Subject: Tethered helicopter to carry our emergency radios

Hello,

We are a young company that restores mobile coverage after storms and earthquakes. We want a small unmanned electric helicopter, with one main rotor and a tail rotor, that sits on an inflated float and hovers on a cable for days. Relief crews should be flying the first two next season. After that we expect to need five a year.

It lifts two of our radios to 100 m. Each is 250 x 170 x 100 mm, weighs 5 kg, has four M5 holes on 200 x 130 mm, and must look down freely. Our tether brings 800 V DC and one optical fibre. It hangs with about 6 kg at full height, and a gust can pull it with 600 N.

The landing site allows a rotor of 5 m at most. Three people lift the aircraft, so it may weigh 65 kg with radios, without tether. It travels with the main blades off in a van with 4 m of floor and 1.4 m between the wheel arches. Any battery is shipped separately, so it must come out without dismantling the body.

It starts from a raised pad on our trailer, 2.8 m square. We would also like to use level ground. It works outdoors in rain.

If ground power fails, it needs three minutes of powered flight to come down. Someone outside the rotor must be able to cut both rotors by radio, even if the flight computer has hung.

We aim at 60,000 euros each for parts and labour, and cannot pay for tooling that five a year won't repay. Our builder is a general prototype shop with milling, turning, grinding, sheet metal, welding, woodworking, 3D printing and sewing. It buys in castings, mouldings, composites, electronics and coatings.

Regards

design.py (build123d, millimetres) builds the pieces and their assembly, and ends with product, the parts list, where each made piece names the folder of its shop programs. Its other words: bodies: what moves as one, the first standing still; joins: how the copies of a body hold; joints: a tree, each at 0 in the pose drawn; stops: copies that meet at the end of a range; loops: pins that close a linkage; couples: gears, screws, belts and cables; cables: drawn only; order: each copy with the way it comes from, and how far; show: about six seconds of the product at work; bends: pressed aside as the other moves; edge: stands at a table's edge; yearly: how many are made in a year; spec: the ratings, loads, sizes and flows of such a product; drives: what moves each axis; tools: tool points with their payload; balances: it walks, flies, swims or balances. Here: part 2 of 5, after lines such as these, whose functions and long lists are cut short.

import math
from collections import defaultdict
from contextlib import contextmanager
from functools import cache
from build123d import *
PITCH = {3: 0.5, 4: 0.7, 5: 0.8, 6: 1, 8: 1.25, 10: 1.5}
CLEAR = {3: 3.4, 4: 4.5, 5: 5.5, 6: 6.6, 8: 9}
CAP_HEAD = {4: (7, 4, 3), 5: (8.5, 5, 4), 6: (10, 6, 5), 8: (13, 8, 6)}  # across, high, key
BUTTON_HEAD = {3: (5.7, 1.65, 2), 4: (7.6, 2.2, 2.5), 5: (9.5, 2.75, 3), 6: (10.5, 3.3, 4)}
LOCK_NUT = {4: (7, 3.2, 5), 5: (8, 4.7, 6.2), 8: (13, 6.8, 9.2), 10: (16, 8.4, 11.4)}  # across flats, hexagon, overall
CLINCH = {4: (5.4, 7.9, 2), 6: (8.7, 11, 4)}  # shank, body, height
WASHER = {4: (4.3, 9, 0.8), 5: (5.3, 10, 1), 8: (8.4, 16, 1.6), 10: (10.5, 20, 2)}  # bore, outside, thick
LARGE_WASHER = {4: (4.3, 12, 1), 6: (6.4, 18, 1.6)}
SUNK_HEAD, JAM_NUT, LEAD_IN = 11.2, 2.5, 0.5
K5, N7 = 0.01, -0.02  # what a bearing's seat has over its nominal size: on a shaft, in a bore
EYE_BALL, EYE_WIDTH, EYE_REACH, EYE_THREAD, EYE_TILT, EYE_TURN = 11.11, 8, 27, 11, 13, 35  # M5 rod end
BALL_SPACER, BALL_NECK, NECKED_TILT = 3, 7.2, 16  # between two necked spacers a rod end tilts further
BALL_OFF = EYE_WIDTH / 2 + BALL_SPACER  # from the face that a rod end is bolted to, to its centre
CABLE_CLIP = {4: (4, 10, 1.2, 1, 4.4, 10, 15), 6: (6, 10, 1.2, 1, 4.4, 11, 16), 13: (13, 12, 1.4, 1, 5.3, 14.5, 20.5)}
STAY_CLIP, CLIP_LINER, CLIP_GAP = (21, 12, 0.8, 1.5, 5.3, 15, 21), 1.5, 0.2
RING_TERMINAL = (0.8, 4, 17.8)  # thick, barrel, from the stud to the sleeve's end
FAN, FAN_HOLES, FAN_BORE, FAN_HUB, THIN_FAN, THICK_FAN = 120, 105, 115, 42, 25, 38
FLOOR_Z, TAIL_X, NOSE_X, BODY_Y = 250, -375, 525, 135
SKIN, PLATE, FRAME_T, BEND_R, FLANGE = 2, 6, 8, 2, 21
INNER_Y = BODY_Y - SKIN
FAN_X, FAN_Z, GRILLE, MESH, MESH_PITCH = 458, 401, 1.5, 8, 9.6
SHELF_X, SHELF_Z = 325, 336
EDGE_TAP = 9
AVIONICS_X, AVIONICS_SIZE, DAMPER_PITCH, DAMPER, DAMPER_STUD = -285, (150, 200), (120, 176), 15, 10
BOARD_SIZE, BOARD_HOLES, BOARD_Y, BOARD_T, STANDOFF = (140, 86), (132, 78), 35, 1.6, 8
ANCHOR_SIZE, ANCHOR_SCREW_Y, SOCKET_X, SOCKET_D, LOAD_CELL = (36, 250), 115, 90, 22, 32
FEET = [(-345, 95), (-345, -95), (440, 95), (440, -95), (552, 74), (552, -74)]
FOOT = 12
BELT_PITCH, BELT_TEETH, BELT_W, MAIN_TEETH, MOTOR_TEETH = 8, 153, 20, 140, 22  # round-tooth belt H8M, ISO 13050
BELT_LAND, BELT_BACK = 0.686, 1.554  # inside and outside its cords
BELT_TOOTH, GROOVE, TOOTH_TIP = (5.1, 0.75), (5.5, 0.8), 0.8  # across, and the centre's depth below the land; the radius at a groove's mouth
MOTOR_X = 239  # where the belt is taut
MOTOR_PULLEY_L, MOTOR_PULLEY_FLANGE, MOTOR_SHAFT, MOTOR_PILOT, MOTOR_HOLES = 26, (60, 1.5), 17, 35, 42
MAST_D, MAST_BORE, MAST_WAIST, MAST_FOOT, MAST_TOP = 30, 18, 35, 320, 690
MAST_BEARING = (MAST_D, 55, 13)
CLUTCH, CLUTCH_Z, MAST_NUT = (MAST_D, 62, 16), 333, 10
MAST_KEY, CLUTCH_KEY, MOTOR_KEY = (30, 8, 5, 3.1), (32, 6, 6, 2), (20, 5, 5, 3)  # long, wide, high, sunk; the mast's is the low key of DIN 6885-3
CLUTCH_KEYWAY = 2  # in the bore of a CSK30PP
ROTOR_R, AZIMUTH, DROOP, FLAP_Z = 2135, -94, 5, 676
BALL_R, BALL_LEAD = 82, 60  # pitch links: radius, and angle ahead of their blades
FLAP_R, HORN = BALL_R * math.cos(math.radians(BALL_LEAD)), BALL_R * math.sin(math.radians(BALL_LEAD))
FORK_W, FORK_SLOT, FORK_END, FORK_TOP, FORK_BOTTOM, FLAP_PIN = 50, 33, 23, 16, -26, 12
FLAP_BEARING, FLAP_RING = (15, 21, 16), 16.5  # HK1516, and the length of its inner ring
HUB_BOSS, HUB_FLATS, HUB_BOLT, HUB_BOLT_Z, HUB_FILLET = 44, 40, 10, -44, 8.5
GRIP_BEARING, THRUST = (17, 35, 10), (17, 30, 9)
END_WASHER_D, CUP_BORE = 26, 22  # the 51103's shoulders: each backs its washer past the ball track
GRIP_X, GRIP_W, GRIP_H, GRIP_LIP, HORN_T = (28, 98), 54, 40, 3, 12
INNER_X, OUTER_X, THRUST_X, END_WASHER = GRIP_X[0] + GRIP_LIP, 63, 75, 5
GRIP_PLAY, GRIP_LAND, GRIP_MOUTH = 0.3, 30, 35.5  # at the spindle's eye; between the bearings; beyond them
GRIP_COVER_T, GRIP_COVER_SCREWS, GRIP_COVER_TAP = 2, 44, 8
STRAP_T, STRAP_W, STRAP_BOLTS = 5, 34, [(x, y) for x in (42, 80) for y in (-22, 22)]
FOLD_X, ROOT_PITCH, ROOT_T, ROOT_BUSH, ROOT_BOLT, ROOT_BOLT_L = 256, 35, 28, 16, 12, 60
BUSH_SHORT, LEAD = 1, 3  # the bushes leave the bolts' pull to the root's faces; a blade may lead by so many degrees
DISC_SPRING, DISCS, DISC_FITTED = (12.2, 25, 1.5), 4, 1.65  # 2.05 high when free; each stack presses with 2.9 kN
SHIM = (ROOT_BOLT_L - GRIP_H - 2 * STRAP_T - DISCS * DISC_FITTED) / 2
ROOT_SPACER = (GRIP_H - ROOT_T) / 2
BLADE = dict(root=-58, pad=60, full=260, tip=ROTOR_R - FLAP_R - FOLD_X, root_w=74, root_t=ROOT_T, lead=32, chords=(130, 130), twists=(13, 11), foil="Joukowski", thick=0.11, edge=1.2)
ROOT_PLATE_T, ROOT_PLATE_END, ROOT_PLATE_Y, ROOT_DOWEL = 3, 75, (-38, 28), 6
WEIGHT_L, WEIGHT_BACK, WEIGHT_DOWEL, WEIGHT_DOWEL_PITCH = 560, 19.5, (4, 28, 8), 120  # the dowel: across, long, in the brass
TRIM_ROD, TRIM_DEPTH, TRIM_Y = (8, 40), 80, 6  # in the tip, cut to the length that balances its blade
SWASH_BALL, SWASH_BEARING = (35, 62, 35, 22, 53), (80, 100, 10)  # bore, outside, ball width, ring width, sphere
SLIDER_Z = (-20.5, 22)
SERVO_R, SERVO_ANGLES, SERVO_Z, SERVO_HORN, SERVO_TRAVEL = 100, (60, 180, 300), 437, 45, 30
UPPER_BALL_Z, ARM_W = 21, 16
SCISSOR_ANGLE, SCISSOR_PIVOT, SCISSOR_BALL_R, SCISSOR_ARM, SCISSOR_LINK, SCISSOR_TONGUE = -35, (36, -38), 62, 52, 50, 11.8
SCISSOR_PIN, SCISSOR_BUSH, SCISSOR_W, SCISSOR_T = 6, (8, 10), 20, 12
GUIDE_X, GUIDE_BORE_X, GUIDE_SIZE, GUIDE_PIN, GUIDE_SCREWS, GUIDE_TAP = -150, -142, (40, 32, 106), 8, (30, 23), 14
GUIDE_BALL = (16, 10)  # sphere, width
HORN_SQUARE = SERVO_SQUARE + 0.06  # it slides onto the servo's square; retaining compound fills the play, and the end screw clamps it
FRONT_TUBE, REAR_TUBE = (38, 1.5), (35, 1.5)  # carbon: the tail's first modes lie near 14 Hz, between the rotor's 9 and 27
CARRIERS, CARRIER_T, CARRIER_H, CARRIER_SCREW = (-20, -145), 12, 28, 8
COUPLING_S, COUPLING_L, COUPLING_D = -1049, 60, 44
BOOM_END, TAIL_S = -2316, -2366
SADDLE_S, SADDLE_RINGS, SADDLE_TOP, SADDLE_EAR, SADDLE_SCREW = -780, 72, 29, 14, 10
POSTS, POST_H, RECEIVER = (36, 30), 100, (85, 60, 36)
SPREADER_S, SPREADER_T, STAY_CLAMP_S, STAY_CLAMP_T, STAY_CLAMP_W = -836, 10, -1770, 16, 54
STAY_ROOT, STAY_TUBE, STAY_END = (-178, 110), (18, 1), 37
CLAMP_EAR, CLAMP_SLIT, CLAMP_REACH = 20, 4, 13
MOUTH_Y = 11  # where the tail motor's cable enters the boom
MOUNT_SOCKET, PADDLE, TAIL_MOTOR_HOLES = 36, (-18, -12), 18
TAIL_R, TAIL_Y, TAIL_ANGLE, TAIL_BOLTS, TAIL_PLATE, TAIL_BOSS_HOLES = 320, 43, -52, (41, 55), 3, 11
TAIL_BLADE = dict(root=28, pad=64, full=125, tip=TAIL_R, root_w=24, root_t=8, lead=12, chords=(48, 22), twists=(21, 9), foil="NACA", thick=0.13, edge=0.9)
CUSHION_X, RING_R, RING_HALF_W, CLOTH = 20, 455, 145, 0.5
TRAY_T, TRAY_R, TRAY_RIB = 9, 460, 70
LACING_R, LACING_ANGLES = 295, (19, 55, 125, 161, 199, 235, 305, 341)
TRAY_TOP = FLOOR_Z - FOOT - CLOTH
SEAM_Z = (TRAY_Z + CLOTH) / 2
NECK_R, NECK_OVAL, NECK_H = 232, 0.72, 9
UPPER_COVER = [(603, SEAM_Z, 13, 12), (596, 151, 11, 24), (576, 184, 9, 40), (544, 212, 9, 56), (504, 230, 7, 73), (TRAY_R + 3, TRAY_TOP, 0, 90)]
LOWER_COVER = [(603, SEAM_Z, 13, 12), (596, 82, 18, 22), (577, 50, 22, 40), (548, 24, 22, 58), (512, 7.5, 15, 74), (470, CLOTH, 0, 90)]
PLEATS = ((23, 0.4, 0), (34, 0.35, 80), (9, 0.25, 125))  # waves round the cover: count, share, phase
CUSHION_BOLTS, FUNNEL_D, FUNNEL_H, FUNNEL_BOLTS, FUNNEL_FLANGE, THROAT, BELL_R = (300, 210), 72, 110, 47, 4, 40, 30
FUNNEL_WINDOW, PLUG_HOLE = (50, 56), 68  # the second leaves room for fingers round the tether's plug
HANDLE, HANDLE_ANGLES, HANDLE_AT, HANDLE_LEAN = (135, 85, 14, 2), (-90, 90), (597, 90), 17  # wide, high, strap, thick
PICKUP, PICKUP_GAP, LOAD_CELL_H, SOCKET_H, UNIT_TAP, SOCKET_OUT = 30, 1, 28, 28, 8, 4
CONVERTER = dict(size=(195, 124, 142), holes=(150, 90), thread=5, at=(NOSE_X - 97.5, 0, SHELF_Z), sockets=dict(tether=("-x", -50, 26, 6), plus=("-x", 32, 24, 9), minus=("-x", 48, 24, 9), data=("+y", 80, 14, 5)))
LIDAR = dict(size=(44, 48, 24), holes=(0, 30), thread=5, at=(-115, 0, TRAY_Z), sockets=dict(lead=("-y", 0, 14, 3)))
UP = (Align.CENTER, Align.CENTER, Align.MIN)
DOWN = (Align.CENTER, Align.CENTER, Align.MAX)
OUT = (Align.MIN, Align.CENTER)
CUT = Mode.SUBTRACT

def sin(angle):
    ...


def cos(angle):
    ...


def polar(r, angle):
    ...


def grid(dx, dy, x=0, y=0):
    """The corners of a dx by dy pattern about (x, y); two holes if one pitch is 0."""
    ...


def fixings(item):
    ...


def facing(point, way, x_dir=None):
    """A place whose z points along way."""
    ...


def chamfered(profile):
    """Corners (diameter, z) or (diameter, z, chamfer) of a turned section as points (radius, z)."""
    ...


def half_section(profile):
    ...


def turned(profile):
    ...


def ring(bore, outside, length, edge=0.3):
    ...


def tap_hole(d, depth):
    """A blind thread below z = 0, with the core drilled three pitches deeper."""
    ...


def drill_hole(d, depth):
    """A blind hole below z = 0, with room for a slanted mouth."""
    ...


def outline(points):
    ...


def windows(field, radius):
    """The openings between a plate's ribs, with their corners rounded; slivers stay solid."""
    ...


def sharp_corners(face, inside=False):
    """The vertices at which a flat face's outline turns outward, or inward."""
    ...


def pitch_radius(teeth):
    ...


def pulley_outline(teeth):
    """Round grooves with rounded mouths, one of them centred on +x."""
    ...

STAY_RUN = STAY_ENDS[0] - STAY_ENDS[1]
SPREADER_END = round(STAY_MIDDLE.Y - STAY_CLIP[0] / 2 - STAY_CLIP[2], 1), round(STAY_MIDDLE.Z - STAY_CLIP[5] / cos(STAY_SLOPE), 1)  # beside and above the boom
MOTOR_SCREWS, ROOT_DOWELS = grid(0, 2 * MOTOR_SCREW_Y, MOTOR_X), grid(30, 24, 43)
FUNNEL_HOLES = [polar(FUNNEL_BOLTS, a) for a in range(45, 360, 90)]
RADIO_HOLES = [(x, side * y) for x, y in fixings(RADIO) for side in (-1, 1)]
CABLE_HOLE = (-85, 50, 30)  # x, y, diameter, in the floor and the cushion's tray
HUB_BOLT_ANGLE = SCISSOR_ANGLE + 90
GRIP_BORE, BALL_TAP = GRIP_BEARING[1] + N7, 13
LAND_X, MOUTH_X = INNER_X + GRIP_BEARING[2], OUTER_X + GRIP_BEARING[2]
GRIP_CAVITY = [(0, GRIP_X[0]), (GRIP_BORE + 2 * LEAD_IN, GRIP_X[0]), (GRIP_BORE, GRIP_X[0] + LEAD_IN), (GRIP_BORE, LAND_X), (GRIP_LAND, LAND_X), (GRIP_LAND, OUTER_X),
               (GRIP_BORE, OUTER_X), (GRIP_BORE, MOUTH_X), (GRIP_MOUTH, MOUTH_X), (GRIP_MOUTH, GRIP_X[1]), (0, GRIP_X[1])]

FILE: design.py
@cache
def make_grip_housing():
    """Along x from the flap pin; a bearing goes in from each end, and the pitch arm reaches back to the flap axis."""
    side = GRIP_W / 2
    with BuildPart() as grip:
        with BuildSketch():
            with Locations((GRIP_X[0], 0)):
                RectangleRounded(GRIP_X[1] - GRIP_X[0], GRIP_W, 2, align=OUT)
        extrude(amount=GRIP_H / 2, both=True)
        with BuildSketch() as arm:
            add(outline([(GRIP_X[0], 0), (86, 0), (86, side), (76, side), (30, HORN + 7), (BALL_OFF, HORN + 7), (BALL_OFF, HORN - 7), (GRIP_X[0], HORN - 20)]))
            fillet(sharp_corners(arm.face(), inside=True), 12)
        extrude(amount=HORN_T / 2, both=True)
        with Locations(facing((0, 0, 0), (1, 0, 0))):
            add(turned(GRIP_CAVITY), mode=CUT)
        with Locations(STRAP_BOLTS):
            Hole(5.1 / 2)
        with Locations([facing((*spot, 0), (1, 0, 0)) for spot in grid(0, GRIP_COVER_SCREWS, GRIP_X[1])]):
            add(tap_hole(4, GRIP_COVER_TAP), mode=CUT)
        with Locations(facing((BALL_OFF, HORN, 0), (-1, 0, 0))):
            add(tap_hole(5, BALL_TAP), mode=CUT)
    return grip.part


@cache
def make_grip_cover():  # laid on sealant, it keeps the grease round the thrust bearing
    with BuildPart() as cover:
        with BuildSketch():
            RectangleRounded(GRIP_W, GRIP_H - 0.4, 2)
            with Locations(grid(GRIP_COVER_SCREWS, 0)):
                Circle(CLEAR[4] / 2, mode=CUT)
        extrude(amount=GRIP_COVER_T)
    return cover.part


THRUST_SEAT, CUP_RELIEF = THRUST_X - MOUTH_X, 1  # the chamfer clears the grip bearing's inner ring
THRUST_CUP = [(CUP_BORE, 0, CUP_RELIEF), (GRIP_MOUTH - 0.1, 0, 0.3), (GRIP_MOUTH - 0.1, THRUST_SEAT + 3, 0.3), (THRUST[1] + 0.2, THRUST_SEAT + 3, 0.3), (THRUST[1] + 0.2, THRUST_SEAT), (CUP_BORE, THRUST_SEAT)]
ROOT_BUSH_PROFILE = ring(ROOT_BOLT + 0.05, ROOT_BUSH - 0.1, ROOT_T - BUSH_SHORT)
BALL_SPACER_PROFILE = [(5.1, 0, 0.1), (10, 0, 0.2), (10, 1.5, 0.2), (BALL_NECK, 1.5), (BALL_NECK, BALL_SPACER, 0.1), (5.1, BALL_SPACER, 0.1)]


@cache
def make_thrust_cup():
    return turned(THRUST_CUP)


@cache
def make_root_bush():
    return turned(ROOT_BUSH_PROFILE)


@cache
def make_ball_spacer():
    return turned(BALL_SPACER_PROFILE)


@cache
def make_strap():
    wide, narrow = GRIP_W / 2, STRAP_W / 2
    half = [(GRIP_X[0] + 2, wide), (GRIP_X[1], wide), (GRIP_X[1] + 40, narrow), (FOLD_X, narrow)]
    with BuildPart() as strap:
        with BuildSketch() as flat:
            add(outline(half + [(x, -y) for x, y in half[::-1]]))
            fillet(flat.vertices().group_by(Axis.X)[0], 5)
            fillet(flat.vertices().filter_by_position(Axis.X, GRIP_X[1] - 1, GRIP_X[1] + 41), 25)
            with Locations((FOLD_X, 0)):
                Circle(narrow)
        extrude(amount=STRAP_T)
        with Locations(STRAP_BOLTS):
            Hole(5.1 / 2)
        with Locations((FOLD_X, 0), (FOLD_X - ROOT_PITCH, 0)):
            Hole(ROOT_BOLT / 2)
    return strap.part


@cache
def make_root_spacer():  # the friction lining that holds a blade spread and damps its lag
    with BuildPart() as spacer:
        with BuildSketch():
            SlotCenterToCenter(ROOT_PITCH, STRAP_W)
            with Locations(grid(ROOT_PITCH, 0)):
                Circle((ROOT_BOLT + 0.4) / 2, mode=CUT)
        extrude(amount=ROOT_SPACER)
    return spacer.part


# Half the thickness of an aerofoil that is 1 thick, along its chord. With Joukowski's slim tail, a main blade balances at the quarter chord
FOILS = {"NACA": lambda u: 5 * (0.2969 * u**0.5 - 0.126 * u - 0.3516 * u**2 + 0.2843 * u**3 - 0.1036 * u**4), "Joukowski": lambda u: 8 * math.sqrt(u * (1 - u) ** 3 / 27)}


def blade_section(blade, x):
    """The section at x: the root's pad blends into the aerofoil, which twists about the blade's axis."""
    t = min(max((x - blade["pad"]) / (blade["full"] - blade["pad"]), 0), 1)
    blend, out = t * t * (3 - 2 * t), max((x - blade["full"]) / (blade["tip"] - blade["full"]), 0)
    mix = lambda a, b, share: a + (b - a) * share
    foil = mix(*blade["chords"], out)
    chord, twist, upper = mix(blade["root_w"], foil, blend), blend * mix(*blade["twists"], out), []
    for k in range(15):
        u = (1 - cos(180 * k / 14)) / 2
        pad = 0.55 * blade["root_t"] * (1 - abs(1.98 * u - 1) ** 4) ** 0.25
        wing = blade["thick"] * foil * FOILS[blade["foil"]](u) + u * blade["edge"] / 2
        upper.append((blade["lead"] - u * chord, mix(pad, wing, blend)))
    points = upper[::-1] + [(y, -z) for y, z in upper[1:]]
    edges = [Edge.make_spline(points, parameters=list(range(len(points)))), Edge.make_line(points[-1], points[0])]
    return Plane.YZ.offset(x) * Rot(0, 0, twist) * Face(Wire(edges))


def clamping_face(blade):
    with BuildSketch() as face:
        with Locations((blade["root"] - blade["root_t"] / 2, 0)):
            RectangleRounded(0.6 * (blade["full"] - blade["root"]) + blade["root_t"] / 2, 1.3 * blade["root_w"], blade["root_t"] / 2, align=OUT)
    return face.sketch


def blade_body(blade):
    with BuildPart() as body:
        for start, end, steps in (("root", "pad", 1), ("pad", "full", 6), ("full", "tip", 3)):
            loft([blade_section(blade, blade[start] + (blade[end] - blade[start]) * k / steps) for k in range(steps + 1)])
        for side in (-1, 1):
            extrude(Pos(0, 0, side * blade["root_t"] / 2) * clamping_face(blade), side * blade["root_t"], mode=CUT)
    return body.part


def fold_notch():
    """The way of the inner bolt's bush when the blade leads, or folds aft by a quarter turn; its two ends are the stops."""
    r = ROOT_BUSH / 2
    with BuildSketch() as notch:
        with Locations((r, r + ROOT_PITCH * sin(LEAD))):
            Rectangle(2 * ROOT_PITCH + r, 2 * ROOT_PITCH + r, align=(Align.MAX, Align.MAX))
        Circle(ROOT_PITCH - r - 0.5, mode=CUT)
        fillet(notch.vertices().sort_by_distance((0, 0, 0))[:2], 6.5)
    return notch.sketch


WEIGHT_X = BLADE["tip"] - WEIGHT_L / 2
WEIGHT_TWIST = round(BLADE["twists"][1] + (BLADE["twists"][0] - BLADE["twists"][1]) * WEIGHT_L / 2 / (BLADE["tip"] - BLADE["full"]), 2)
# on the weight's back, along the chord, about the weight's middle
WEIGHT_DOWELS = [Rot(WEIGHT_TWIST, 0, 0) * facing(((k - 1.5) * WEIGHT_DOWEL_PITCH, WEIGHT_BACK / cos(WEIGHT_TWIST), 0), (0, 1, 0)) for k in range(4)]
WEIGHT_HOLES = WEIGHT_DOWEL[1] - WEIGHT_DOWEL[2] + 0.5, WEIGHT_DOWEL[2] + 0.5  # deep, in the wood and in the brass
TRIM_AT = Rot(BLADE["twists"][1], 0, 0) * facing((BLADE["tip"], TRIM_Y, 0), (1, 0, 0))


def weight_rebate(x):
    with BuildSketch() as rebate:
        with Locations((x - WEIGHT_L / 2, WEIGHT_BACK)):
            RectangleRounded(WEIGHT_L + 14, 24, 6.5, align=(Align.MIN, Align.MIN))
    return rebate.sketch


@cache
def make_main_blade():
    with BuildPart() as blade:
        add(blade_body(BLADE))
        extrude(fold_notch(), ROOT_T, both=True, mode=CUT)
        with Locations([(ROOT_PLATE_END, 0, side * (ROOT_T - ROOT_PLATE_T)) for side in (-1, 1)]):
            Box(2 * ROOT_PLATE_END + ROOT_T, 2 * BLADE["root_w"], ROOT_T, align=(Align.MAX, Align.CENTER, Align.CENTER), mode=CUT)
        Cylinder(ROOT_BUSH / 2, 2 * ROOT_T, mode=CUT)
        with Locations(ROOT_DOWELS):
            Cylinder((ROOT_DOWEL + 0.1) / 2, 2 * ROOT_T, mode=CUT)
        extrude(weight_rebate(WEIGHT_X), ROOT_T, both=True, mode=CUT)
        with Locations([Pos(WEIGHT_X, 0, 0) * spot for spot in WEIGHT_DOWELS]):
            add(drill_hole(WEIGHT_DOWEL[0] + 0.1, WEIGHT_HOLES[0]), mode=CUT)
        with Locations(TRIM_AT):
            add(drill_hole(TRIM_ROD[0] + 0.1, TRIM_DEPTH), mode=CUT)
    return blade.part


@cache
def make_trim_rod():
    with BuildPart() as rod:
        Cylinder(TRIM_ROD[0] / 2, TRIM_ROD[1], align=DOWN)
    return rod.part


@cache
def make_root_plate():  # let into both faces of the root, it carries the blade's pull to the bolt
    with BuildPart() as plate:
        with BuildSketch() as flat:
            with Locations((BLADE["root"], ROOT_PLATE_Y[0])):
                Rectangle(ROOT_PLATE_END - BLADE["root"], ROOT_PLATE_Y[1] - ROOT_PLATE_Y[0], align=(Align.MIN, Align.MIN))
            add(fold_notch(), mode=CUT)
            fillet(sharp_corners(flat.face()), 2)
        extrude(amount=ROOT_PLATE_T)
        Hole(ROOT_BUSH / 2)
        with Locations(ROOT_DOWELS):
            Hole((ROOT_DOWEL + 0.1) / 2)
    return plate.part


@cache
def make_nose_weight():  # brings the blade's mass forward, against flutter
    with BuildPart() as weight:
        extrude(Pos(-WEIGHT_X, 0, 0) * blade_section(BLADE, WEIGHT_X), WEIGHT_L / 2, both=True)
        extrude(weight_rebate(0), ROOT_T, both=True, mode=Mode.INTERSECT)
        with Locations([spot * Rot(180, 0, 0) for spot in WEIGHT_DOWELS]):
            add(drill_hole(WEIGHT_DOWEL[0] + 0.1, WEIGHT_HOLES[1]), mode=CUT)
    return weight.part


# ================================================================ swashplate and its controls
BALL_HALF, SOCKET_HALF, RACE_HALF = SWASH_BALL[2] / 2, SWASH_BALL[3] / 2, SWASH_BEARING[2] / 2
BALL_SEAT = SWASH_BALL[0] + 0.02
SLIDER = [(MAST_D + 0.06, SLIDER_Z[0], LEAD_IN), (41, SLIDER_Z[0], 0.3), (41, -BALL_HALF, 0.3), (BALL_SEAT, -BALL_HALF), (BALL_SEAT, BALL_HALF), (33, BALL_HALF), (33, BALL_HALF + 1.6),
          (BALL_SEAT, BALL_HALF + 1.6), (BALL_SEAT, SLIDER_Z[1], LEAD_IN), (MAST_D + 0.06, SLIDER_Z[1], LEAD_IN)]
UPPER_ARMS, LOWER_ARMS = (14, 27), (-8, 6)
SOCKET_SEAT, RACE_SEATS = SWASH_BALL[1] + N7, (SWASH_BEARING[0] + K5, SWASH_BEARING[1] + N7)
UPPER_RING = [(SOCKET_SEAT, -16, LEAD_IN), (RACE_SEATS[0], -16, LEAD_IN), (RACE_SEATS[0], -RACE_HALF - 2.65), (76.5, -RACE_HALF - 2.65), (76.5, -RACE_HALF), (RACE_SEATS[0], -RACE_HALF),
              (RACE_SEATS[0], RACE_HALF), (84, RACE_HALF), (84, UPPER_ARMS[0]), (154, UPPER_ARMS[0]), (154, UPPER_ARMS[1]), (58, UPPER_ARMS[1], LEAD_IN), (58, SOCKET_HALF),
              (SOCKET_SEAT, SOCKET_HALF), (SOCKET_SEAT, -SOCKET_HALF), (65, -SOCKET_HALF), (65, -SOCKET_HALF - 2.15), (SOCKET_SEAT, -SOCKET_HALF - 2.15)]
LOWER_RING = [(96, LOWER_ARMS[0], 0.3), (189, LOWER_ARMS[0]), (189, LOWER_ARMS[1]), (112, LOWER_ARMS[1]), (112, 12, LEAD_IN), (RACE_SEATS[1], 12, LEAD_IN), (RACE_SEATS[1], RACE_HALF + 3.15),
              (103.5, RACE_HALF + 3.15), (103.5, RACE_HALF), (RACE_SEATS[1], RACE_HALF), (RACE_SEATS[1], -RACE_HALF), (96, -RACE_HALF)]


@cache
def make_slider():
    return turned(SLIDER)


def upper_ring_outline():
    with BuildSketch() as star:
        Circle(44)
        with PolarLocations(0, 3, BALL_LEAD):
            Rectangle(BALL_R - BALL_OFF, ARM_W, align=OUT)
        lug = [Vector(x, -BALL_OFF).rotate(Axis.Z, SCISSOR_ANGLE) for x in (SCISSOR_BALL_R + 7, 0)]  # for the scissor, beside the last arm
        add(outline([Vector(BALL_R - BALL_OFF, ARM_W / 2).rotate(Axis.Z, BALL_LEAD + 240), *lug]))
        fillet(sharp_corners(star.face(), inside=True), 6)
    return star.sketch


@cache
def make_upper_swash_ring():
    with BuildPart() as swash:
        revolve(half_section(UPPER_RING), Axis.Z)
        extrude(upper_ring_outline(), 30, both=True, mode=Mode.INTERSECT)
        with Locations([Rot(0, 0, BALL_LEAD + a) * facing((BALL_R - BALL_OFF, 0, UPPER_BALL_Z), (1, 0, 0)) for a in (0, 120, 240)]):
            add(tap_hole(5, BALL_TAP), mode=CUT)
        with Locations(Rot(0, 0, SCISSOR_ANGLE) * facing((SCISSOR_BALL_R, -BALL_OFF, UPPER_BALL_Z), (0, 1, 0))):
            add(tap_hole(5, BALL_TAP), mode=CUT)
    return swash.part


def lower_ring_outline():
    with BuildSketch() as star:
        Circle(57)
        with PolarLocations(0, 3, SERVO_ANGLES[0]):
            Rectangle(SERVO_R - BALL_OFF, ARM_W, align=OUT)
        fillet(sharp_corners(star.face(), inside=True), 12)
    return star.sketch


@cache
def make_lower_swash_ring():
    with BuildPart() as swash:
        revolve(half_section(LOWER_RING), Axis.Z)
        extrude(lower_ring_outline(), 30, both=True, mode=Mode.INTERSECT)
        with Locations([Rot(0, 0, a) * facing((SERVO_R - BALL_OFF, 0, 0), (1, 0, 0)) for a in SERVO_ANGLES]):
            add(tap_hole(5, BALL_TAP), mode=CUT)
    return swash.part


@cache
def make_scissor_arm():
    """From the hub's pin at the origin to the elbow on +x; the pins lie along y."""
    with BuildPart() as arm:
        with BuildSketch(Plane.XZ):
            with Locations((SCISSOR_ARM / 2, 0)):
                RectangleRounded(SCISSOR_ARM + SCISSOR_T, SCISSOR_T, 4)
        extrude(amount=SCISSOR_W / 2, both=True)
        with BuildSketch():
            with Locations((0, 0), (SCISSOR_ARM, 0)):
                RectangleRounded(34, SCISSOR_TONGUE + 0.2, 3.2)
        extrude(amount=SCISSOR_T, both=True, mode=CUT)
        with Locations([facing((x, 0, 0), (0, 1, 0)) for x in (0, SCISSOR_ARM)]):
            Hole(SCISSOR_PIN / 2)
    return arm.part


KNUCKLE = SCISSOR_LINK - EYE_REACH - JAM_NUT


@cache
def make_scissor_knuckle():
    """From the elbow pin, which lies along z, toward the rod end on +x."""
    with BuildPart() as knuckle:
        with BuildSketch() as flat:
            with Locations((-SCISSOR_T / 2, 0)):
                Rectangle(KNUCKLE + SCISSOR_T / 2, SCISSOR_T, align=OUT)
            fillet(flat.vertices().group_by(Axis.X)[0], 5)
        extrude(amount=SCISSOR_TONGUE / 2, both=True)
        Hole(SCISSOR_BUSH[0] / 2)
        with Locations(facing((KNUCKLE, 0, 0), (1, 0, 0))):
            add(tap_hole(5, 10), mode=CUT)
    return knuckle.part


@cache
def make_servo_horn():
    with BuildPart() as horn:
        with BuildSketch():
            Circle(11)
            with Locations((SERVO_HORN, 0)):
                Circle(7)
            lean = math.degrees(math.asin(4 / SERVO_HORN))
            Polygon(*[(x + r * sin(lean), side * r * cos(lean)) for x, r, side in ((0, 11, -1), (SERVO_HORN, 7, -1), (SERVO_HORN, 7, 1), (0, 11, 1))], align=None)
            Rectangle(HORN_SQUARE, HORN_SQUARE, mode=CUT)
        extrude(amount=PLATE)
        with Locations((SERVO_HORN, 0)):
            Hole(5 / 2)
    return horn.part


@cache
def make_swash_guide():
    """The guide ball runs up and down its bore, and the pin through its slot."""
    with BuildPart() as guide:
        Box(*GUIDE_SIZE, align=UP)
        chamfer(guide.edges().filter_by(Axis.X).group_by(Axis.Z)[-1], 2)
        with Locations((GUIDE_BORE_X - GUIDE_X, 0)):
            Hole(GUIDE_BALL[0] / 2)
        with BuildSketch(Plane.YZ):
            with Locations((0, 10 + GUIDE_SIZE[2])):
                SlotOverall(2 * GUIDE_SIZE[2], GUIDE_PIN + 1, rotation=90)
        extrude(amount=GUIDE_SIZE[0], both=True, mode=CUT)
        with Locations([facing((x, y, 0), (0, 0, -1)) for x, y in grid(*GUIDE_SCREWS)]):
            add(tap_hole(4, GUIDE_TAP), mode=CUT)
    return guide.part


def ball(sphere, width, bore):
    with BuildPart() as piece:
        Sphere(sphere / 2)
        Box(sphere, sphere, width, mode=Mode.INTERSECT)
        Hole(bore / 2)
    return piece.part


GUIDE_BALL_PLAY = 0.08


@cache
def make_guide_ball():
    return ball(GUIDE_BALL[0] - GUIDE_BALL_PLAY, GUIDE_BALL[1], GUIDE_PIN)


GUIDE_PIN_L, GUIDE_PIN_SHANK, GUIDE_PIN_HOLE = 50, 20, 14
GUIDE_PIN_PROFILE = [(0, -GUIDE_PIN_SHANK), (5, -GUIDE_PIN_SHANK, 0.6), (5, 0), (GUIDE_PIN - 0.05, 0, 0.2), (GUIDE_PIN - 0.05, GUIDE_PIN_L, 1), (0, GUIDE_PIN_L)]


@cache
def make_guide_pin():
    with BuildPart() as pin:
        revolve(half_section(GUIDE_PIN_PROFILE), Axis.Z)
        with Locations(facing((0, 0, GUIDE_PIN_HOLE), (1, 0, 0))):
            Hole(2.5 / 2)  # for a tommy bar
    return pin.part


# ================================================================ tail
def boom_tube(tube, length):
    with BuildPart() as boom:
        with BuildSketch(Plane.YZ):
            Circle(tube[0] / 2)
            Circle(tube[0] / 2 - tube[1], mode=CUT)
        extrude(amount=-length)
    return boom.part


FRONT_BOOM_L, REAR_BOOM_L = -COUPLING_S, COUPLING_S - BOOM_END


@cache
def make_front_boom():
    return boom_tube(FRONT_TUBE, FRONT_BOOM_L)


@cache
def make_rear_boom():
    return boom_tube(REAR_TUBE, REAR_BOOM_L)


COUPLING = [(REAR_TUBE[0] + 0.1, -COUPLING_L / 2, LEAD_IN), (COUPLING_D, -COUPLING_L / 2, 2), (COUPLING_D, COUPLING_L / 2, 1), (FRONT_TUBE[0] + 0.1, COUPLING_L / 2, LEAD_IN), (FRONT_TUBE[0] + 0.1, 0), (REAR_TUBE[0] + 0.1, 0)]


@cache
def make_boom_coupling():
    return turned(COUPLING)


def clamp_plate(body, tube, thickness, way):
    """A plate with a slit eye for a boom tube; the ears stand up (way 1) or down (-1), and an M4 screw from -x draws them shut."""
    screw_y = way * (tube / 2 + CLAMP_REACH)
    with BuildPart() as plate:
        with BuildSketch():
            add(body)
            Circle(tube / 2 + 6)
            with Locations((0, screw_y - way * 6)):
                RectangleRounded(CLAMP_EAR, 24, 3)
            Circle(tube / 2 + 0.05, mode=CUT)
            with Locations((0, screw_y)):
                Rectangle(CLAMP_SLIT, 40, mode=CUT)
        extrude(amount=thickness)
        with Locations(facing((0, screw_y, thickness / 2), (1, 0, 0))):
            Cylinder(4 / 2, CLAMP_EAR, align=UP, mode=CUT)
            Cylinder(CLEAR[4] / 2, CLAMP_EAR, align=DOWN, mode=CUT)
    return plate.part


@cache
def make_boom_carrier():
    with BuildSketch() as bar:
        RectangleRounded(2 * INNER_Y, CARRIER_H, 1)
        with Locations(grid(146, 0)):
            SlotOverall(84, 10, mode=CUT)
    with BuildPart() as carrier:
        add(clamp_plate(bar.sketch, FRONT_TUBE[0], CARRIER_T, 1))
        with Locations([facing((x, y, CARRIER_T / 2), (x, 0, 0)) for x, y in grid(2 * INNER_Y, 2 * CARRIER_SCREW)]):
            add(tap_hole(4, EDGE_TAP), mode=CUT)
    return carrier.part


@cache
def make_spreader():
    """Holds both stays half way, each by a clip on an end of the cross bar."""
    x, y = SPREADER_END
    with BuildSketch() as tee:
        Rectangle(14, y, align=(Align.CENTER, Align.MIN))
        with Locations((0, y)):
            RectangleRounded(2 * x, 14, 1)
    with BuildPart() as spreader:
        add(clamp_plate(tee.sketch, FRONT_TUBE[0], SPREADER_T, -1))
        with Locations([facing((side * x, y, SPREADER_T / 2), (side, 0, 0)) for side in (-1, 1)]):
            add(tap_hole(5, BALL_TAP), mode=CUT)
    return spreader.part


@cache
def make_stay_clamp():
    with BuildSketch() as bar:
        RectangleRounded(STAY_CLAMP_W, 16, 2)
    with BuildPart() as clamp:
        add(clamp_plate(bar.sketch, REAR_TUBE[0], STAY_CLAMP_T, -1))
        with Locations(facing((0, 0, STAY_CLAMP_T / 2), (1, 0, 0))):
            Hole(5 / 2)
    return clamp.part


STAY_L, PLUG_NOSE = math.floor(STAY_RUN.length - 2 * STAY_END), STAY_END - EYE_REACH - JAM_NUT
PLUG_D = STAY_TUBE[0] - 2 * STAY_TUBE[1] - 0.1
STAY_PLUG = [(0, -PLUG_NOSE), (10, -PLUG_NOSE), (STAY_TUBE[0], -2), (STAY_TUBE[0], 0), (PLUG_D, 0), (PLUG_D, 24, LEAD_IN), (0, 24)]


@cache
def make_stay():
    with BuildPart() as stay:
        with BuildSketch():
            Circle(STAY_TUBE[0] / 2)
            Circle(STAY_TUBE[0] / 2 - STAY_TUBE[1], mode=CUT)
        extrude(amount=STAY_L)
    return stay.part


@cache
def make_stay_plug():
    with BuildPart() as plug:
        revolve(half_section(STAY_PLUG), Axis.Z)
        with Locations(facing((0, 0, -PLUG_NOSE), (0, 0, -1))):
            add(tap_hole(5, BALL_TAP), mode=CUT)
    return plug.part


@cache
def make_receiver_saddle():
    """About the boom's axis, x."""
    tube = FRONT_TUBE[0] / 2
    with BuildPart() as saddle:
        with BuildSketch(*[Plane.YZ.offset(x) for x, _ in grid(SADDLE_RINGS, 0)]):
            Circle(tube + 5)
            with Locations((0, -tube - 7)):
                RectangleRounded(SADDLE_EAR, 18, 3)
            with Locations((0, -tube)):
                Rectangle(CLAMP_SLIT, 40, mode=CUT)
        extrude(amount=5, both=True)
        with BuildSketch(Plane.XY.offset(SADDLE_TOP)):
            RectangleRounded(SADDLE_RINGS + 10, POSTS[1] + 12, 4)
        extrude(amount=-16)
        with Locations(facing((0, 0, 0), (1, 0, 0))):
            Hole(tube + 0.05)
        with Locations([(x, y, SADDLE_TOP) for x, y in grid(*POSTS)]):
            Cylinder(6 / 2, 9, align=DOWN, mode=CUT)  # for heat-set inserts
        with Locations([facing((x, 0, -tube - SADDLE_SCREW), (0, 1, 0)) for x, _ in grid(SADDLE_RINGS, 0)]):
            Hole(CLEAR[4] / 2)
    return saddle.part


MOUNT_END = BOOM_END - TAIL_S  # where the tube bottoms, from the motor's axis
TAIL_MOUNT = [(0, -20), (COUPLING_D, -20, 1), (COUPLING_D, MOUNT_END + MOUNT_SOCKET, 2), (REAR_TUBE[0] + 0.1, MOUNT_END + MOUNT_SOCKET, LEAD_IN), (REAR_TUBE[0] + 0.1, MOUNT_END), (20, MOUNT_END), (20, MOUNT_END - 8), (0, MOUNT_END - 14)]


@cache
def make_tail_mount():
    """Along z, the boom's axis, from the motor's axis, which lies along x."""
    with BuildPart() as mount:
        revolve(half_section(TAIL_MOUNT), Axis.Z)
        with Locations((PADDLE[1], 0, MOUNT_END - 4)):
            Box(COUPLING_D, 2 * COUPLING_D, 100, align=(Align.MIN, Align.CENTER, Align.MAX), mode=CUT)
        with Locations((PADDLE[0], 0, 20)):
            Box(COUPLING_D, 2 * COUPLING_D, 100, align=(Align.MAX, Align.CENTER, Align.MAX), mode=CUT)
        with Locations([facing((0, y, z), (1, 0, 0)) for y, z in grid(TAIL_MOTOR_HOLES, TAIL_MOTOR_HOLES)]):
            Hole(CLEAR[4] / 2)
    return mount.part


@cache
def make_tail_hub_plate():
    with BuildPart() as plate:
        with BuildSketch() as star:
            Circle(18)
            with PolarLocations(0, 3):
                RectangleRounded(TAIL_BOLTS[1] + 8, 18, 7, align=OUT)
            fillet(sharp_corners(star.face(), inside=True), 5)
            Circle(10.2 / 2, mode=CUT)
            with Locations([polar(r, a) for r in TAIL_BOLTS for a in (0, 120, 240)]):
                Circle(4.2 / 2, mode=CUT)
            with PolarLocations(TAIL_BOSS_HOLES, 3, 60):
                Circle(CLEAR[4] / 2, mode=CUT)
        extrude(amount=TAIL_PLATE)
    return plate.part


@cache
def make_tail_blade():
    with BuildPart() as blade:
        add(blade_body(TAIL_BLADE))
        with Locations([(r, 0) for r in TAIL_BOLTS]):
            Cylinder(4.1 / 2, 2 * TAIL_BLADE["root_t"], mode=CUT)
    return blade.part


# ================================================================ cushion
def gathered(r, z, depth, twist, oval=1):
    """A level ring of the cover, pleated outward from r; it lies smooth where a handle is stitched on."""
    points = []
    for a in range(0, 360, 3):
        free = 1 if oval < 1 else min(max((min(abs(a - at % 360) for at in HANDLE_ANGLES) - 9) / 6, 0), 1)
        x, y = polar(r + free * depth * sum(share * (1 + sin(count * (a + twist * (-1) ** k) + phase)) / 2 for k, (count, share, phase) in enumerate(PLEATS)), a)
        points.append((x, y * oval, z))
    return Face(Wire([Edge.make_spline(points, periodic=True, parameters=list(range(len(points) + 1)))]))


def cover_form(rows, cloth):
    """What lies within a half of the cover, grown by cloth."""
    way = 1 if rows[-1][1] > SEAM_Z else -1
    with BuildPart() as form:
        loft([gathered(r + cloth * cos(slant), z + way * cloth * sin(slant) * (k > 0), depth, way * 1.2 * k) for k, (r, z, depth, slant) in enumerate(rows)])
    return form.part


def upper_form(cloth, beyond=0):
    with BuildPart() as form:
        add(cover_form(UPPER_COVER, cloth))
        loft([gathered(NECK_R + 1.3 * cloth + NECK_H - h, TRAY_TOP + h, 12, 0, NECK_OVAL) for h in (-1, NECK_H + beyond)])  # the drawn-in neck
    return form.part


def lower_form(cloth):
    well = [(2 * RING_R - r - cloth * cos(slant), z - cloth * sin(slant) * (k > 0)) for k, (r, z, _, slant) in enumerate(LOWER_COVER)]
    with BuildPart() as form:
        add(cover_form(LOWER_COVER, cloth))
        with BuildSketch(Plane.XZ):
            with BuildLine():
                Spline(well)
                Polyline(well[-1], (well[-1][0], -5), (0, -5), (0, SEAM_Z), well[0])
            make_face()
        revolve(axis=Axis.Z, mode=CUT)  # open in the middle, for the tether
    return form.part


@cache
def make_upper_cover():  # the seam at the widest line
    with BuildPart() as cover:
        add(upper_form(CLOTH))
        add(upper_form(0), mode=CUT)
    return cover.part


@cache
def make_lower_cover():
    with BuildPart() as cover:
        add(lower_form(CLOTH))
        add(lower_form(0), mode=CUT)
    return cover.part


@cache
def make_handle():
    wide, high, strap, thick = HANDLE
    with BuildPart() as handle:
        with BuildSketch() as flat:
            Trapezoid(wide, high, 82)
            fillet(flat.vertices().group_by(Axis.Y)[-1], strap)
            with Locations((0, -strap)):
                Trapezoid(wide - 2 * strap + 4, high, 82, mode=CUT)
        extrude(amount=thick)
    return handle.part


@cache
def make_cushion_tray():
    """About the cushion's axis."""
    with BuildSketch() as field:
        Circle(TRAY_R - 42)
        Rectangle(350, 500, mode=CUT)
        with Locations(grid(0, 2 * FEET[0][1])):
            Rectangle(2 * TRAY_R, TRAY_RIB, mode=CUT)
        for angle in LACING_ANGLES[1:3]:
            Rectangle(2 * TRAY_R, 40, rotation=angle, mode=CUT)
    with BuildPart() as tray:
        with BuildSketch():
            Circle(TRAY_R)
            add(windows(field.sketch, 12), mode=CUT)
            with Locations((-CUSHION_X, 0)):
                Circle(FUNNEL_D / 2, mode=CUT)
            with Locations((SOCKET_X - CUSHION_X, 0)):
                Circle(PLUG_HOLE / 2, mode=CUT)
            with Locations(*grid(*CUSHION_BOLTS), *[polar(LACING_R, a) for a in LACING_ANGLES]):
                Circle(CLEAR[6] / 2, mode=CUT)
            with Locations((CABLE_HOLE[0] - CUSHION_X, CABLE_HOLE[1])):
                Circle(CABLE_HOLE[2] / 2, mode=CUT)
        extrude(amount=TRAY_T)
        with Locations([(x - CUSHION_X, y, TRAY_T) for x, y in RADIO_HOLES + FUNNEL_HOLES + fixings(LIDAR)]):
            CounterSinkHole(CLEAR[5] / 2, SUNK_HEAD / 2, counter_sink_angle=90)
    return tray.part


FOOT_SPACER = ring(CLEAR[6], 20, FLOOR_Z - TRAY_TOP, LEAD_IN)


@cache
def make_foot_spacer():
    return turned(FOOT_SPACER)

@cache
def make_tether_guide():
    """Hangs below z = 0; the tether runs over its bell mouth to the shackle, and its slack end leaves by the front window for the socket."""
    wall, throat, mouth = 3, BELL_R - FUNNEL_H, THROAT / 2 + BELL_R
    with BuildPart() as guide:
        with BuildSketch(Plane.XZ):
            with BuildLine():
                inner = [(THROAT / 2, throat), (FUNNEL_D / 2, throat + 28), (FUNNEL_D / 2, 0)]
                flange = [(FUNNEL_BOLTS + 8, 0), (FUNNEL_BOLTS + 8, -FUNNEL_FLANGE), (FUNNEL_D / 2 + wall, -FUNNEL_FLANGE)]
                Polyline(*inner, *flange, (FUNNEL_D / 2 + wall, throat + 26), (THROAT / 2 + wall, throat - 2))
                RadiusArc((THROAT / 2 + wall, throat - 2), (mouth, wall - FUNNEL_H), wall - BELL_R)
                Line((mouth, wall - FUNNEL_H), (mouth, -FUNNEL_H))
                RadiusArc((mouth, -FUNNEL_H), inner[0], BELL_R)
            make_face()
        revolve(axis=Axis.Z)
        with BuildSketch(Plane.YZ):
            with Locations((0, -FUNNEL_FLANGE - 4)):
                RectangleRounded(*FUNNEL_WINDOW, 12, align=(Align.CENTER, Align.MAX))
        extrude(amount=FUNNEL_D, both=True, mode=CUT)
        with Locations(FUNNEL_HOLES):
            Cylinder(CLEAR[5] / 2, FUNNEL_FLANGE, align=DOWN, mode=CUT)
    return guide.part


# ================================================================ standard parts
def hexagon(flats, z=0):
    with BuildSketch(Plane.XY.offset(z)) as shape:
        RegularPolygon(flats / 2, 6, major_radius=False)
    return shape.sketch


def shank(d, length):
    return [(0, -length), (d, -length, 0.6 * PITCH[d])]


@cache
def make_cap_screw(d, length):
    across, high, key = CAP_HEAD[d]
    with BuildPart() as screw:
        revolve(half_section(shank(d, length) + [(d, 0), (across, 0), (across, high, d / 12), (0, high)]), Axis.Z)
        extrude(hexagon(key, high), -0.55 * high, mode=CUT)
    return screw.part


@cache
def make_button_screw(d, length):
    across, high, key = BUTTON_HEAD[d]
    with BuildPart() as screw:
        with BuildSketch(Plane.XZ):
            with BuildLine():
                Polyline([(0.65 * key, high), (0, high)] + chamfered(shank(d, length) + [(d, 0), (across, 0), (across, 0.2 * high)]))
                RadiusArc((across / 2, 0.2 * high), (0.65 * key, high), -0.6 * across)
            make_face()
        revolve(axis=Axis.Z)
        extrude(hexagon(key, high), -0.6 * high, mode=CUT)
    return screw.part


@cache
def make_sunk_screw(d, length):
    with BuildPart() as screw:
        revolve(half_section(shank(d, length) + [(d, (d - SUNK_HEAD) / 2), (SUNK_HEAD, 0), (0, 0)]), Axis.Z)
        extrude(hexagon(3), -2, mode=CUT)
    return screw.part


@cache
def make_set_screw(d, length):
    with BuildPart() as screw:
        revolve(half_section(shank(d, length) + [(d, 0), (0, 0)]), Axis.Z)
        extrude(hexagon(d / 2), -3, mode=CUT)
    return screw.part


@cache
def make_threaded_rod(d, length):
    return turned(shank(d, length) + [(d, 0, 0.6 * PITCH[d]), (0, 0)])


def shoulder_screw(d, length, thread, tail, neck, head, key):
    with BuildPart() as screw:
        revolve(half_section(shank(thread, tail) + [(thread, -neck), (0.78 * thread, -neck), (0.78 * thread, 0), (d - 0.04, 0, 0.2), (d - 0.04, length), (head[0], length), (head[0], length + head[1], LEAD_IN), (0, length + head[1])]), Axis.Z)
        extrude(hexagon(key, length + head[1]), -0.55 * head[1], mode=CUT)
    return screw.part


@cache
def make_flap_pin():
    return shoulder_screw(FLAP_PIN, FORK_W, 10, 16, 3, (18, 8), 6)


@cache
def make_blade_bolt():
    return shoulder_screw(ROOT_BOLT, ROOT_BOLT_L, 10, 16, 3, (18, 8), 6)


@cache
def make_hub_bolt():
    return shoulder_screw(HUB_BOLT, HUB_FLATS, 8, 13, 2.6, (16, 7), 5)


@cache
def make_scissor_pin():
    return shoulder_screw(SCISSOR_PIN, SCISSOR_W, 5, 9.5, 2.4, (10, 4.5), 3)


def hexagon_nut(d, flats, high, overall=0):
    corner = min(flats * 0.06, high / 4)
    with BuildPart() as nut:
        extrude(hexagon(flats), high)
        revolve(half_section([(d, 0), (flats * 1.16, 0, corner), (flats * 1.16, high, corner), (d, high)]), Axis.Z, mode=Mode.INTERSECT)
        if overall:
            revolve(half_section([(d, high), (flats - 0.4, high), (flats - 0.4, overall, d / 8), (d, overall)]), Axis.Z)
    return nut.part


@cache
def make_lock_nut(d):
    return hexagon_nut(d, *LOCK_NUT[d])


@cache
def make_jam_nut():
    return hexagon_nut(5, 8, JAM_NUT)


@cache
def make_pickup_nut():
    return hexagon_nut(8, 13, 4)


@cache
def make_socket_nut():
    return hexagon_nut(SOCKET_D, 26, 2.5)


@cache
def make_clinch_nut(d):
    neck, body, high = CLINCH[d]
    return turned([(d, -0.9), (neck, -0.9), (neck, 0), (body, 0), (body, high), (d, high)])


@cache
def make_washer(d):
    return turned(ring(*WASHER[d], 0.05))


@cache
def make_large_washer(d):
    return turned(ring(*LARGE_WASHER[d], 0.05))


@cache
def make_insert():
    return turned([(5, -8), (6, -8), (6, 0), (5, 0)])


@cache
def make_shim():
    return turned(ring(ROOT_BOLT, 18, SHIM, 0.05))


@cache
def make_disc_spring():
    """As fitted: its outer edge stands on z = 0."""
    bore, outside, thick = DISC_SPRING
    return turned([(bore, DISC_FITTED - thick), (outside, 0), (outside, thick), (bore, DISC_FITTED)])


@cache
def make_grease_nipple():
    with BuildPart() as nipple:
        revolve(half_section(shank(6, 5.5) + [(6, 3), (4.9, 4.4), (4.9, 5.8), (6.5, 6.8), (6.5, 7.9), (3.2, 10.5), (0, 10.5)]), Axis.Z)
        extrude(hexagon(7), 3)
    return nipple.part


@cache
def make_dowel(d, length):
    return turned([(0, 0), (d, 0, d / 10), (d, length, d / 10), (0, length)])


@cache
def make_mast_nut():
    with BuildPart() as nut:
        revolve(half_section([(MAST_D, 0), (38, 0), (45, 2), (45, MAST_NUT, LEAD_IN), (MAST_D, MAST_NUT)]), Axis.Z)
        with PolarLocations(22.5, 4):
            Box(4, 5, 2 * MAST_NUT, mode=CUT)
    return nut.part


def key(size):
    with BuildPart() as bar:
        with BuildSketch():
            SlotOverall(*size[:2])
        extrude(amount=size[2])
    return bar.part


@cache
def make_mast_key():
    return key(MAST_KEY)


@cache
def make_clutch_key():
    return key(CLUTCH_KEY)


@cache
def make_motor_key():
    return key(MOTOR_KEY)


@cache
def make_motor_pulley():
    flange_d, flange_t = MOTOR_PULLEY_FLANGE
    with BuildPart() as pulley:
        extrude(pulley_outline(MOTOR_TEETH), MOTOR_PULLEY_L)
        with Locations((0, 0, 0), (0, 0, MOTOR_PULLEY_L - flange_t)):
            Cylinder(flange_d / 2, flange_t, align=UP)
        Hole(MOTOR_SHAFT / 2)
        Box(MOTOR_SHAFT / 2 + MOTOR_KEY[2] - MOTOR_KEY[3] + 0.3, MOTOR_KEY[1], MOTOR_PULLEY_L, align=(Align.MIN, Align.CENTER, Align.MIN), mode=CUT)
    return pulley.part


BELT_RADII = pitch_radius(MAIN_TEETH), pitch_radius(MOTOR_TEETH)
BELT_LEAVES = math.degrees(math.acos((BELT_RADII[0] - BELT_RADII[1]) / MOTOR_X))  # the angle on either pulley at which a straight run begins


def belt_loop(out):
    """What lies within a line that runs so far outside the belt's cords."""
    main, motor = [[Vector(x, 0) + Vector(polar(r + out, a)) for a in (BELT_LEAVES, far, -BELT_LEAVES)] for x, r, far in zip((0, MOTOR_X), BELT_RADII, (180, 0))]
    with BuildLine() as line:
        ThreePointArc(*main)
        ThreePointArc(*motor)
        Line(main[0], motor[0])
        Line(main[2], motor[2])
    return Face(line.wire())


def along_belt(s, out):
    """The point that lies s along the cords from behind the mast, on the left side, and out beyond them."""
    main, motor = BELT_RADII
    wrap, run = main * math.radians(180 - BELT_LEAVES), MOTOR_X * sin(BELT_LEAVES)
    if s > wrap + run:
        return Vector(MOTOR_X, 0) + Vector(polar(motor + out, BELT_LEAVES - math.degrees((s - wrap - run) / motor)))
    return Vector(polar(main + out, 180 - math.degrees(min(s, wrap) / main))) + Vector(polar(max(s - wrap, 0), BELT_LEAVES - 90))


@cache
def make_belt():
    left = [along_belt(k * BELT_PITCH, -BELT_LAND - BELT_TOOTH[1]) for k in range((BELT_TEETH + 1) // 2)]
    with BuildPart() as belt:
        with BuildSketch():
            add(belt_loop(BELT_BACK))
            add(belt_loop(-BELT_LAND), mode=CUT)
            with Locations(left + [(spot.X, -spot.Y) for spot in left[1:]]):
                Circle(BELT_TOOTH[0] / 2)
        extrude(amount=BELT_W)
    return belt.part


def inner_ring(size, split):
    return turned(ring(size[0], split, size[2]))


def outer_ring(size, split):
    """With its seals, which lie a little below the faces."""
    bore, outside, width = size
    race = outside - (outside - bore) / 4
    return turned([(split + 0.5, 0.2), (race, 0.2), (race, 0), (outside, 0, 0.3), (outside, width, 0.3), (race, width), (race, width - 0.2), (split + 0.5, width - 0.2)])


@cache
def make_mast_bearing_inner():
    return inner_ring(MAST_BEARING, 38)


@cache
def make_mast_bearing_outer():
    return outer_ring(MAST_BEARING, 38)


@cache
def make_lift_bearing_inner():
    return inner_ring(MAST_BEARING, 39)


@cache
def make_lift_bearing_outer():
    return outer_ring(MAST_BEARING, 39)


@cache
def make_grip_bearing_inner():
    return inner_ring(GRIP_BEARING, 22.8)


@cache
def make_grip_bearing_outer():
    return outer_ring(GRIP_BEARING, 22.8)


@cache
def make_swash_bearing_inner():
    return inner_ring(SWASH_BEARING, 84.8)


@cache
def make_swash_bearing_outer():
    return outer_ring(SWASH_BEARING, 84.8)


THRUST_WASHER = 3.2


@cache
def make_thrust_housing_washer():
    """With the ring of caged balls that runs on it."""
    bore, outside, high = THRUST
    return turned([(bore + 1, 0), (outside, 0, 0.3), (outside, THRUST_WASHER), (28, THRUST_WASHER), (28, high - THRUST_WASHER - 0.02), (19, high - THRUST_WASHER - 0.02), (19, THRUST_WASHER), (bore + 1, THRUST_WASHER)])


@cache
def make_thrust_shaft_washer():
    return turned(ring(THRUST[0], THRUST[1] - 0.2, THRUST_WASHER))


@cache
def make_flap_bearing_inner():
    return turned(ring(FLAP_PIN, FLAP_BEARING[0], FLAP_RING))


@cache
def make_flap_bearing_outer():
    """The drawn cup, with its needles."""
    return turned(ring(FLAP_BEARING[0] + 0.04, *FLAP_BEARING[1:], 0.5))


@cache
def make_scissor_bush():
    return turned(ring(SCISSOR_PIN, *SCISSOR_BUSH, 0.2))


@cache
def make_sprag_clutch():
    bore, outside, width = CLUTCH
    with BuildPart() as clutch:
        revolve(half_section([(bore, 0, 0.3), (41, 0), (41, 0.3), (52, 0.3), (52, 0), (outside, 0, 0.6), (outside, width, 0.6), (52, width), (52, width - 0.3), (41, width - 0.3), (41, width), (bore, width, 0.3)]), Axis.Z)
        Box(bore / 2 + CLUTCH_KEYWAY, MAST_KEY[1], width, align=(Align.MIN, Align.CENTER, Align.MIN), mode=CUT)
        with PolarLocations(outside / 2 - CLUTCH_KEY[3], 1, -AZIMUTH - HUB_BOLT_ANGLE):
            Box(*CLUTCH_KEY[1:3], width, align=(Align.MIN, Align.CENTER, Align.MIN), mode=CUT)
    return clutch.part


@cache
def make_swash_ball():
    return ball(SWASH_BALL[4], SWASH_BALL[2], SWASH_BALL[0])


@cache
def make_swash_socket():
    with BuildPart() as socket:
        Cylinder(SWASH_BALL[1] / 2, SWASH_BALL[3])
        chamfer(socket.edges().filter_by(GeomType.CIRCLE), 0.3)
        Sphere(SWASH_BALL[4] / 2 + 0.03, mode=CUT)
    return socket.part


@cache
def make_rod_end_ball():
    return ball(EYE_BALL, EYE_WIDTH, 5)


@cache
def make_rod_end():
    """The ball's bore lies along z, the shank along +x."""
    with BuildPart() as eye:
        Cylinder(8, 6)
        fillet(eye.edges().filter_by(GeomType.CIRCLE), 0.9)
        with Locations(facing((EYE_REACH, 0, 0), (-1, 0, 0), (0, 1, 0))):
            Cylinder(4.4, 17, align=UP)
            with Locations((0, 0, 17)):
                Cone(4.4, 2.4, 3, align=UP)
        with BuildSketch(Plane.YZ.offset(EYE_REACH)):
            RegularPolygon(4.5, 6, major_radius=False)
        extrude(amount=-4)
        with Locations(facing((EYE_REACH, 0, 0), (1, 0, 0))):
            Cylinder(5 / 2, EYE_THREAD, align=DOWN, mode=CUT)
        Sphere(EYE_BALL / 2 + 0.03, mode=CUT)
    return eye.part


def circlip(groove, thick, back, lug, gap, way):
    """Sprung into its groove, on a shaft (way 1) or in a bore (-1)."""
    r = groove / 2
    turn = math.degrees((gap / 2 + 2.5) / (r + way * lug / 2))
    with BuildSketch() as band:
        with Locations((0, 0.2 * back * way)):
            Circle(r + way * 0.8 * back)
        with Locations([polar(r + way * (lug - 3), -90 + side * turn) for side in (-1, 1)]) as eyes:
            Circle(3, mode=Mode.ADD if way > 0 else CUT)
    with BuildPart() as clip:
        with BuildSketch():
            add(band.sketch) if way > 0 else Circle(r)
            Circle(r, mode=CUT) if way > 0 else add(band.sketch, mode=CUT)
            Rectangle(gap, groove, align=(Align.CENTER, Align.MAX), mode=CUT)
            with Locations(eyes.local_locations):
                Circle(1.2, mode=CUT)
        extrude(amount=thick)
    return clip.part


@cache
def make_slider_clip():
    return circlip(33, 1.5, 3.9, 5.6, 5, 1)


@cache
def make_upper_ring_clip():
    """Coiled from flat wire, with no lugs: spread over its seat, it still passes the lower ring's lip."""
    with BuildPart() as clip:
        revolve(half_section(ring(76.5, 86.1, 2.5, 0.2)), Axis.Z, 350)
    return clip.part


@cache
def make_socket_clip():
    return circlip(65, 2, 5.5, 7.3, 8.1, -1)


@cache
def make_lower_ring_clip():
    return circlip(103.5, 3, 8.4, 9.2, 12, -1)


@cache
def make_board_standoff():
    with BuildPart() as standoff:
        extrude(hexagon(5.5), STANDOFF)
        Hole(3 / 2)
    return standoff.part


@cache
def make_receiver_post():
    with BuildPart() as post:
        extrude(hexagon(8), POST_H)
        Cylinder(5 / 2, UNIT_TAP, align=DOWN)
        with Locations((0, 0, POST_H)):
            Cylinder(5 / 2, UNIT_TAP + 2, align=DOWN, mode=CUT)
    return post.part


@cache
def make_damper():
    return turned(shank(4, DAMPER_STUD) + [(4, 0), (DAMPER, 0), (DAMPER, 1.5), (DAMPER - 1, 3), (DAMPER - 1, DAMPER - 3), (DAMPER, DAMPER - 1.5), (DAMPER, DAMPER),
                                           (4, DAMPER), (4, DAMPER + DAMPER_STUD, 0.4), (0, DAMPER + DAMPER_STUD)])


@cache
def make_foot():
    return turned([(0, 0), (20, 0), (16.8, -FOOT), (0, -FOOT)])


@cache
def make_grommet():
    hole = CABLE_HOLE[2]
    return turned([(hole - 6, -2.2, 0.4), (hole + 7, -2.2, 0.8), (hole + 7, 0), (hole, 0), (hole, SKIN), (hole + 7, SKIN), (hole + 7, SKIN + 2.2, 0.8), (hole - 6, SKIN + 2.2, 0.4)])


@cache
def make_boom_bung():
    """Pushed into the boom's mouth below z = 0."""
    bore = FRONT_TUBE[0] - 2 * FRONT_TUBE[1]
    with BuildPart() as bung:
        revolve(half_section([(0, -10), (bore, -10, 1), (bore, 0), (FRONT_TUBE[0], 0), (FRONT_TUBE[0], 3, 1), (0, 3)]), Axis.Z)
        with Locations((MOUTH_Y, 0)):
            Hole(6 / 2)
    return bung.part


def p_clip(inside, width, thick, bend, hole, reach, end):
    """Its lower leg lies on z = 0; the loop runs along y, and the screw is on +x."""
    r, b, upper = (inside + thick) / 2, bend + thick / 2, 1.5 * thick + CLIP_GAP  # to the middle of the band
    fall = math.degrees(math.asin((r + thick / 2 - upper - b) / (r + b)))
    heel = (r + b) * cos(fall)
    with BuildPart() as clip:
        with BuildLine(Plane.XZ) as path:
            Line((end, thick / 2), (0, thick / 2))
            CenterArc((0, r + thick / 2), r, -90, -270 - fall)
            CenterArc((heel, upper + b), b, 180 - fall, 90 + fall)
            Line((heel, upper), (end, upper))
        with BuildSketch(Plane.YZ.offset(end)):
            Rectangle(width, thick, align=(Align.CENTER, Align.MIN))
        sweep(path=path.line)
        fillet(clip.edges().filter_by(Axis.Z).group_by(Axis.X)[-1], 0.4 * width)
        with Locations((reach, 0)):
            Cylinder(hole / 2, 8 * thick, mode=CUT)
    return clip.part


@cache
def make_cable_clip(size):
    return p_clip(*CABLE_CLIP[size])


@cache
def make_stay_clip_band():
    return p_clip(*STAY_CLIP)


@cache
def make_stay_clip_liner():
    inside, width, thick = STAY_CLIP[:3]
    with BuildPart() as liner:
        with BuildSketch(Plane.YZ) as lips:
            with Locations((0, CLIP_LINER / 2)):
                Rectangle(width + 2.4, 2 * thick + CLIP_LINER)
            with Locations((0, thick / 2)):
                Rectangle(width + 0.1, thick + 0.1, mode=CUT)
            with Locations((0, -0.5)):
                Rectangle(width - 4, 1.2, mode=CUT)
        extrude(amount=7.5)
        revolve(lips.sketch, Axis((0, 0, inside / 2 + thick), (0, 1, 0)), 297)
        split(bisect_by=Plane.XY)
    return liner.part


@cache
def make_ring_terminal():
    """The wire leaves along +x."""
    thick, barrel, length = RING_TERMINAL
    with BuildPart() as terminal:
        with BuildSketch():
            Circle(9.5 / 2)
            Rectangle(8, 3.4, align=OUT)
            Circle(5.3 / 2, mode=CUT)
        extrude(amount=thick)
        with Locations(facing((length, 0, barrel / 2), (1, 0, 0))):
            Cylinder(4.9 / 2, 10.5, align=DOWN)
    return terminal.part


@cache
def make_eye_bolt():
    with BuildPart() as bolt:
        revolve(half_section(shank(8, 13) + [(8, 0), (20, 0), (20, 2.7), (4.5, 6), (0, 6)]), Axis.Z)
        with Locations(facing((0, 0, 18), (0, 1, 0))):
            Torus(14, 4)
    return bolt.part


# ================================================================ bought units
def tapped(d, depth, *spots):
    """The entries of product for tapped holes that go in from these places."""
    return [{"male": False, "d": d, "pitch": PITCH[d], "from": spot.position, "to": (spot * Pos(0, 0, -depth)).position} for spot in spots]


def underside(points):
    return [facing((x, y, 0), (0, 0, -1)) for x, y in points]


def socket_place(item, name):
    face, *spot, _ = item["sockets"][name]
    axis, sign, way = "xyz".index(face[1]), 1 if face[0] == "+" else -1, [0, 0, 0]
    spot.insert(axis, item["size"][2] if axis == 2 else sign * item["size"][axis] / 2)
    way[axis] = sign
    return facing(spot, way)


def equipment(item, fins=0):
    """A case with tapped holes in its base, its sockets, and cooling fins on top."""
    length, width, height = item["size"]
    with BuildPart() as case:
        with BuildSketch():
            RectangleRounded(length, width, 3)
        extrude(amount=height)
        chamfer(case.edges().group_by(Axis.Z)[-1], 1)
        if fins:
            with Locations((0, 0, height)), GridLocations(0, width / (fins + 1), 1, fins):
                Box(length - 12, width / (fins + 1) - 3, height / 4, align=DOWN, mode=CUT)
        with Locations(underside(grid(*item["holes"]))):
            Cylinder(item["thread"] / 2, UNIT_TAP + 3, align=DOWN, mode=CUT)
        for name, (*_, cable_d) in item["sockets"].items():
            with Locations(socket_place(item, name)):
                Cylinder(cable_d / 2 + 2, SOCKET_OUT, align=UP)
    return case.part


CONVERTER_FANS = [Pos(FAN_X - CONVERTER["at"][0], 0, CONVERTER["size"][2]), facing((CONVERTER["size"][0] / 2, 0, FAN_Z - SHELF_Z), (1, 0, 0), (0, 1, 0))]
CONVERTER_FAN_HOLES = [fan * Pos(p) for fan in CONVERTER_FANS for p in grid(FAN_HOLES, FAN_HOLES)]
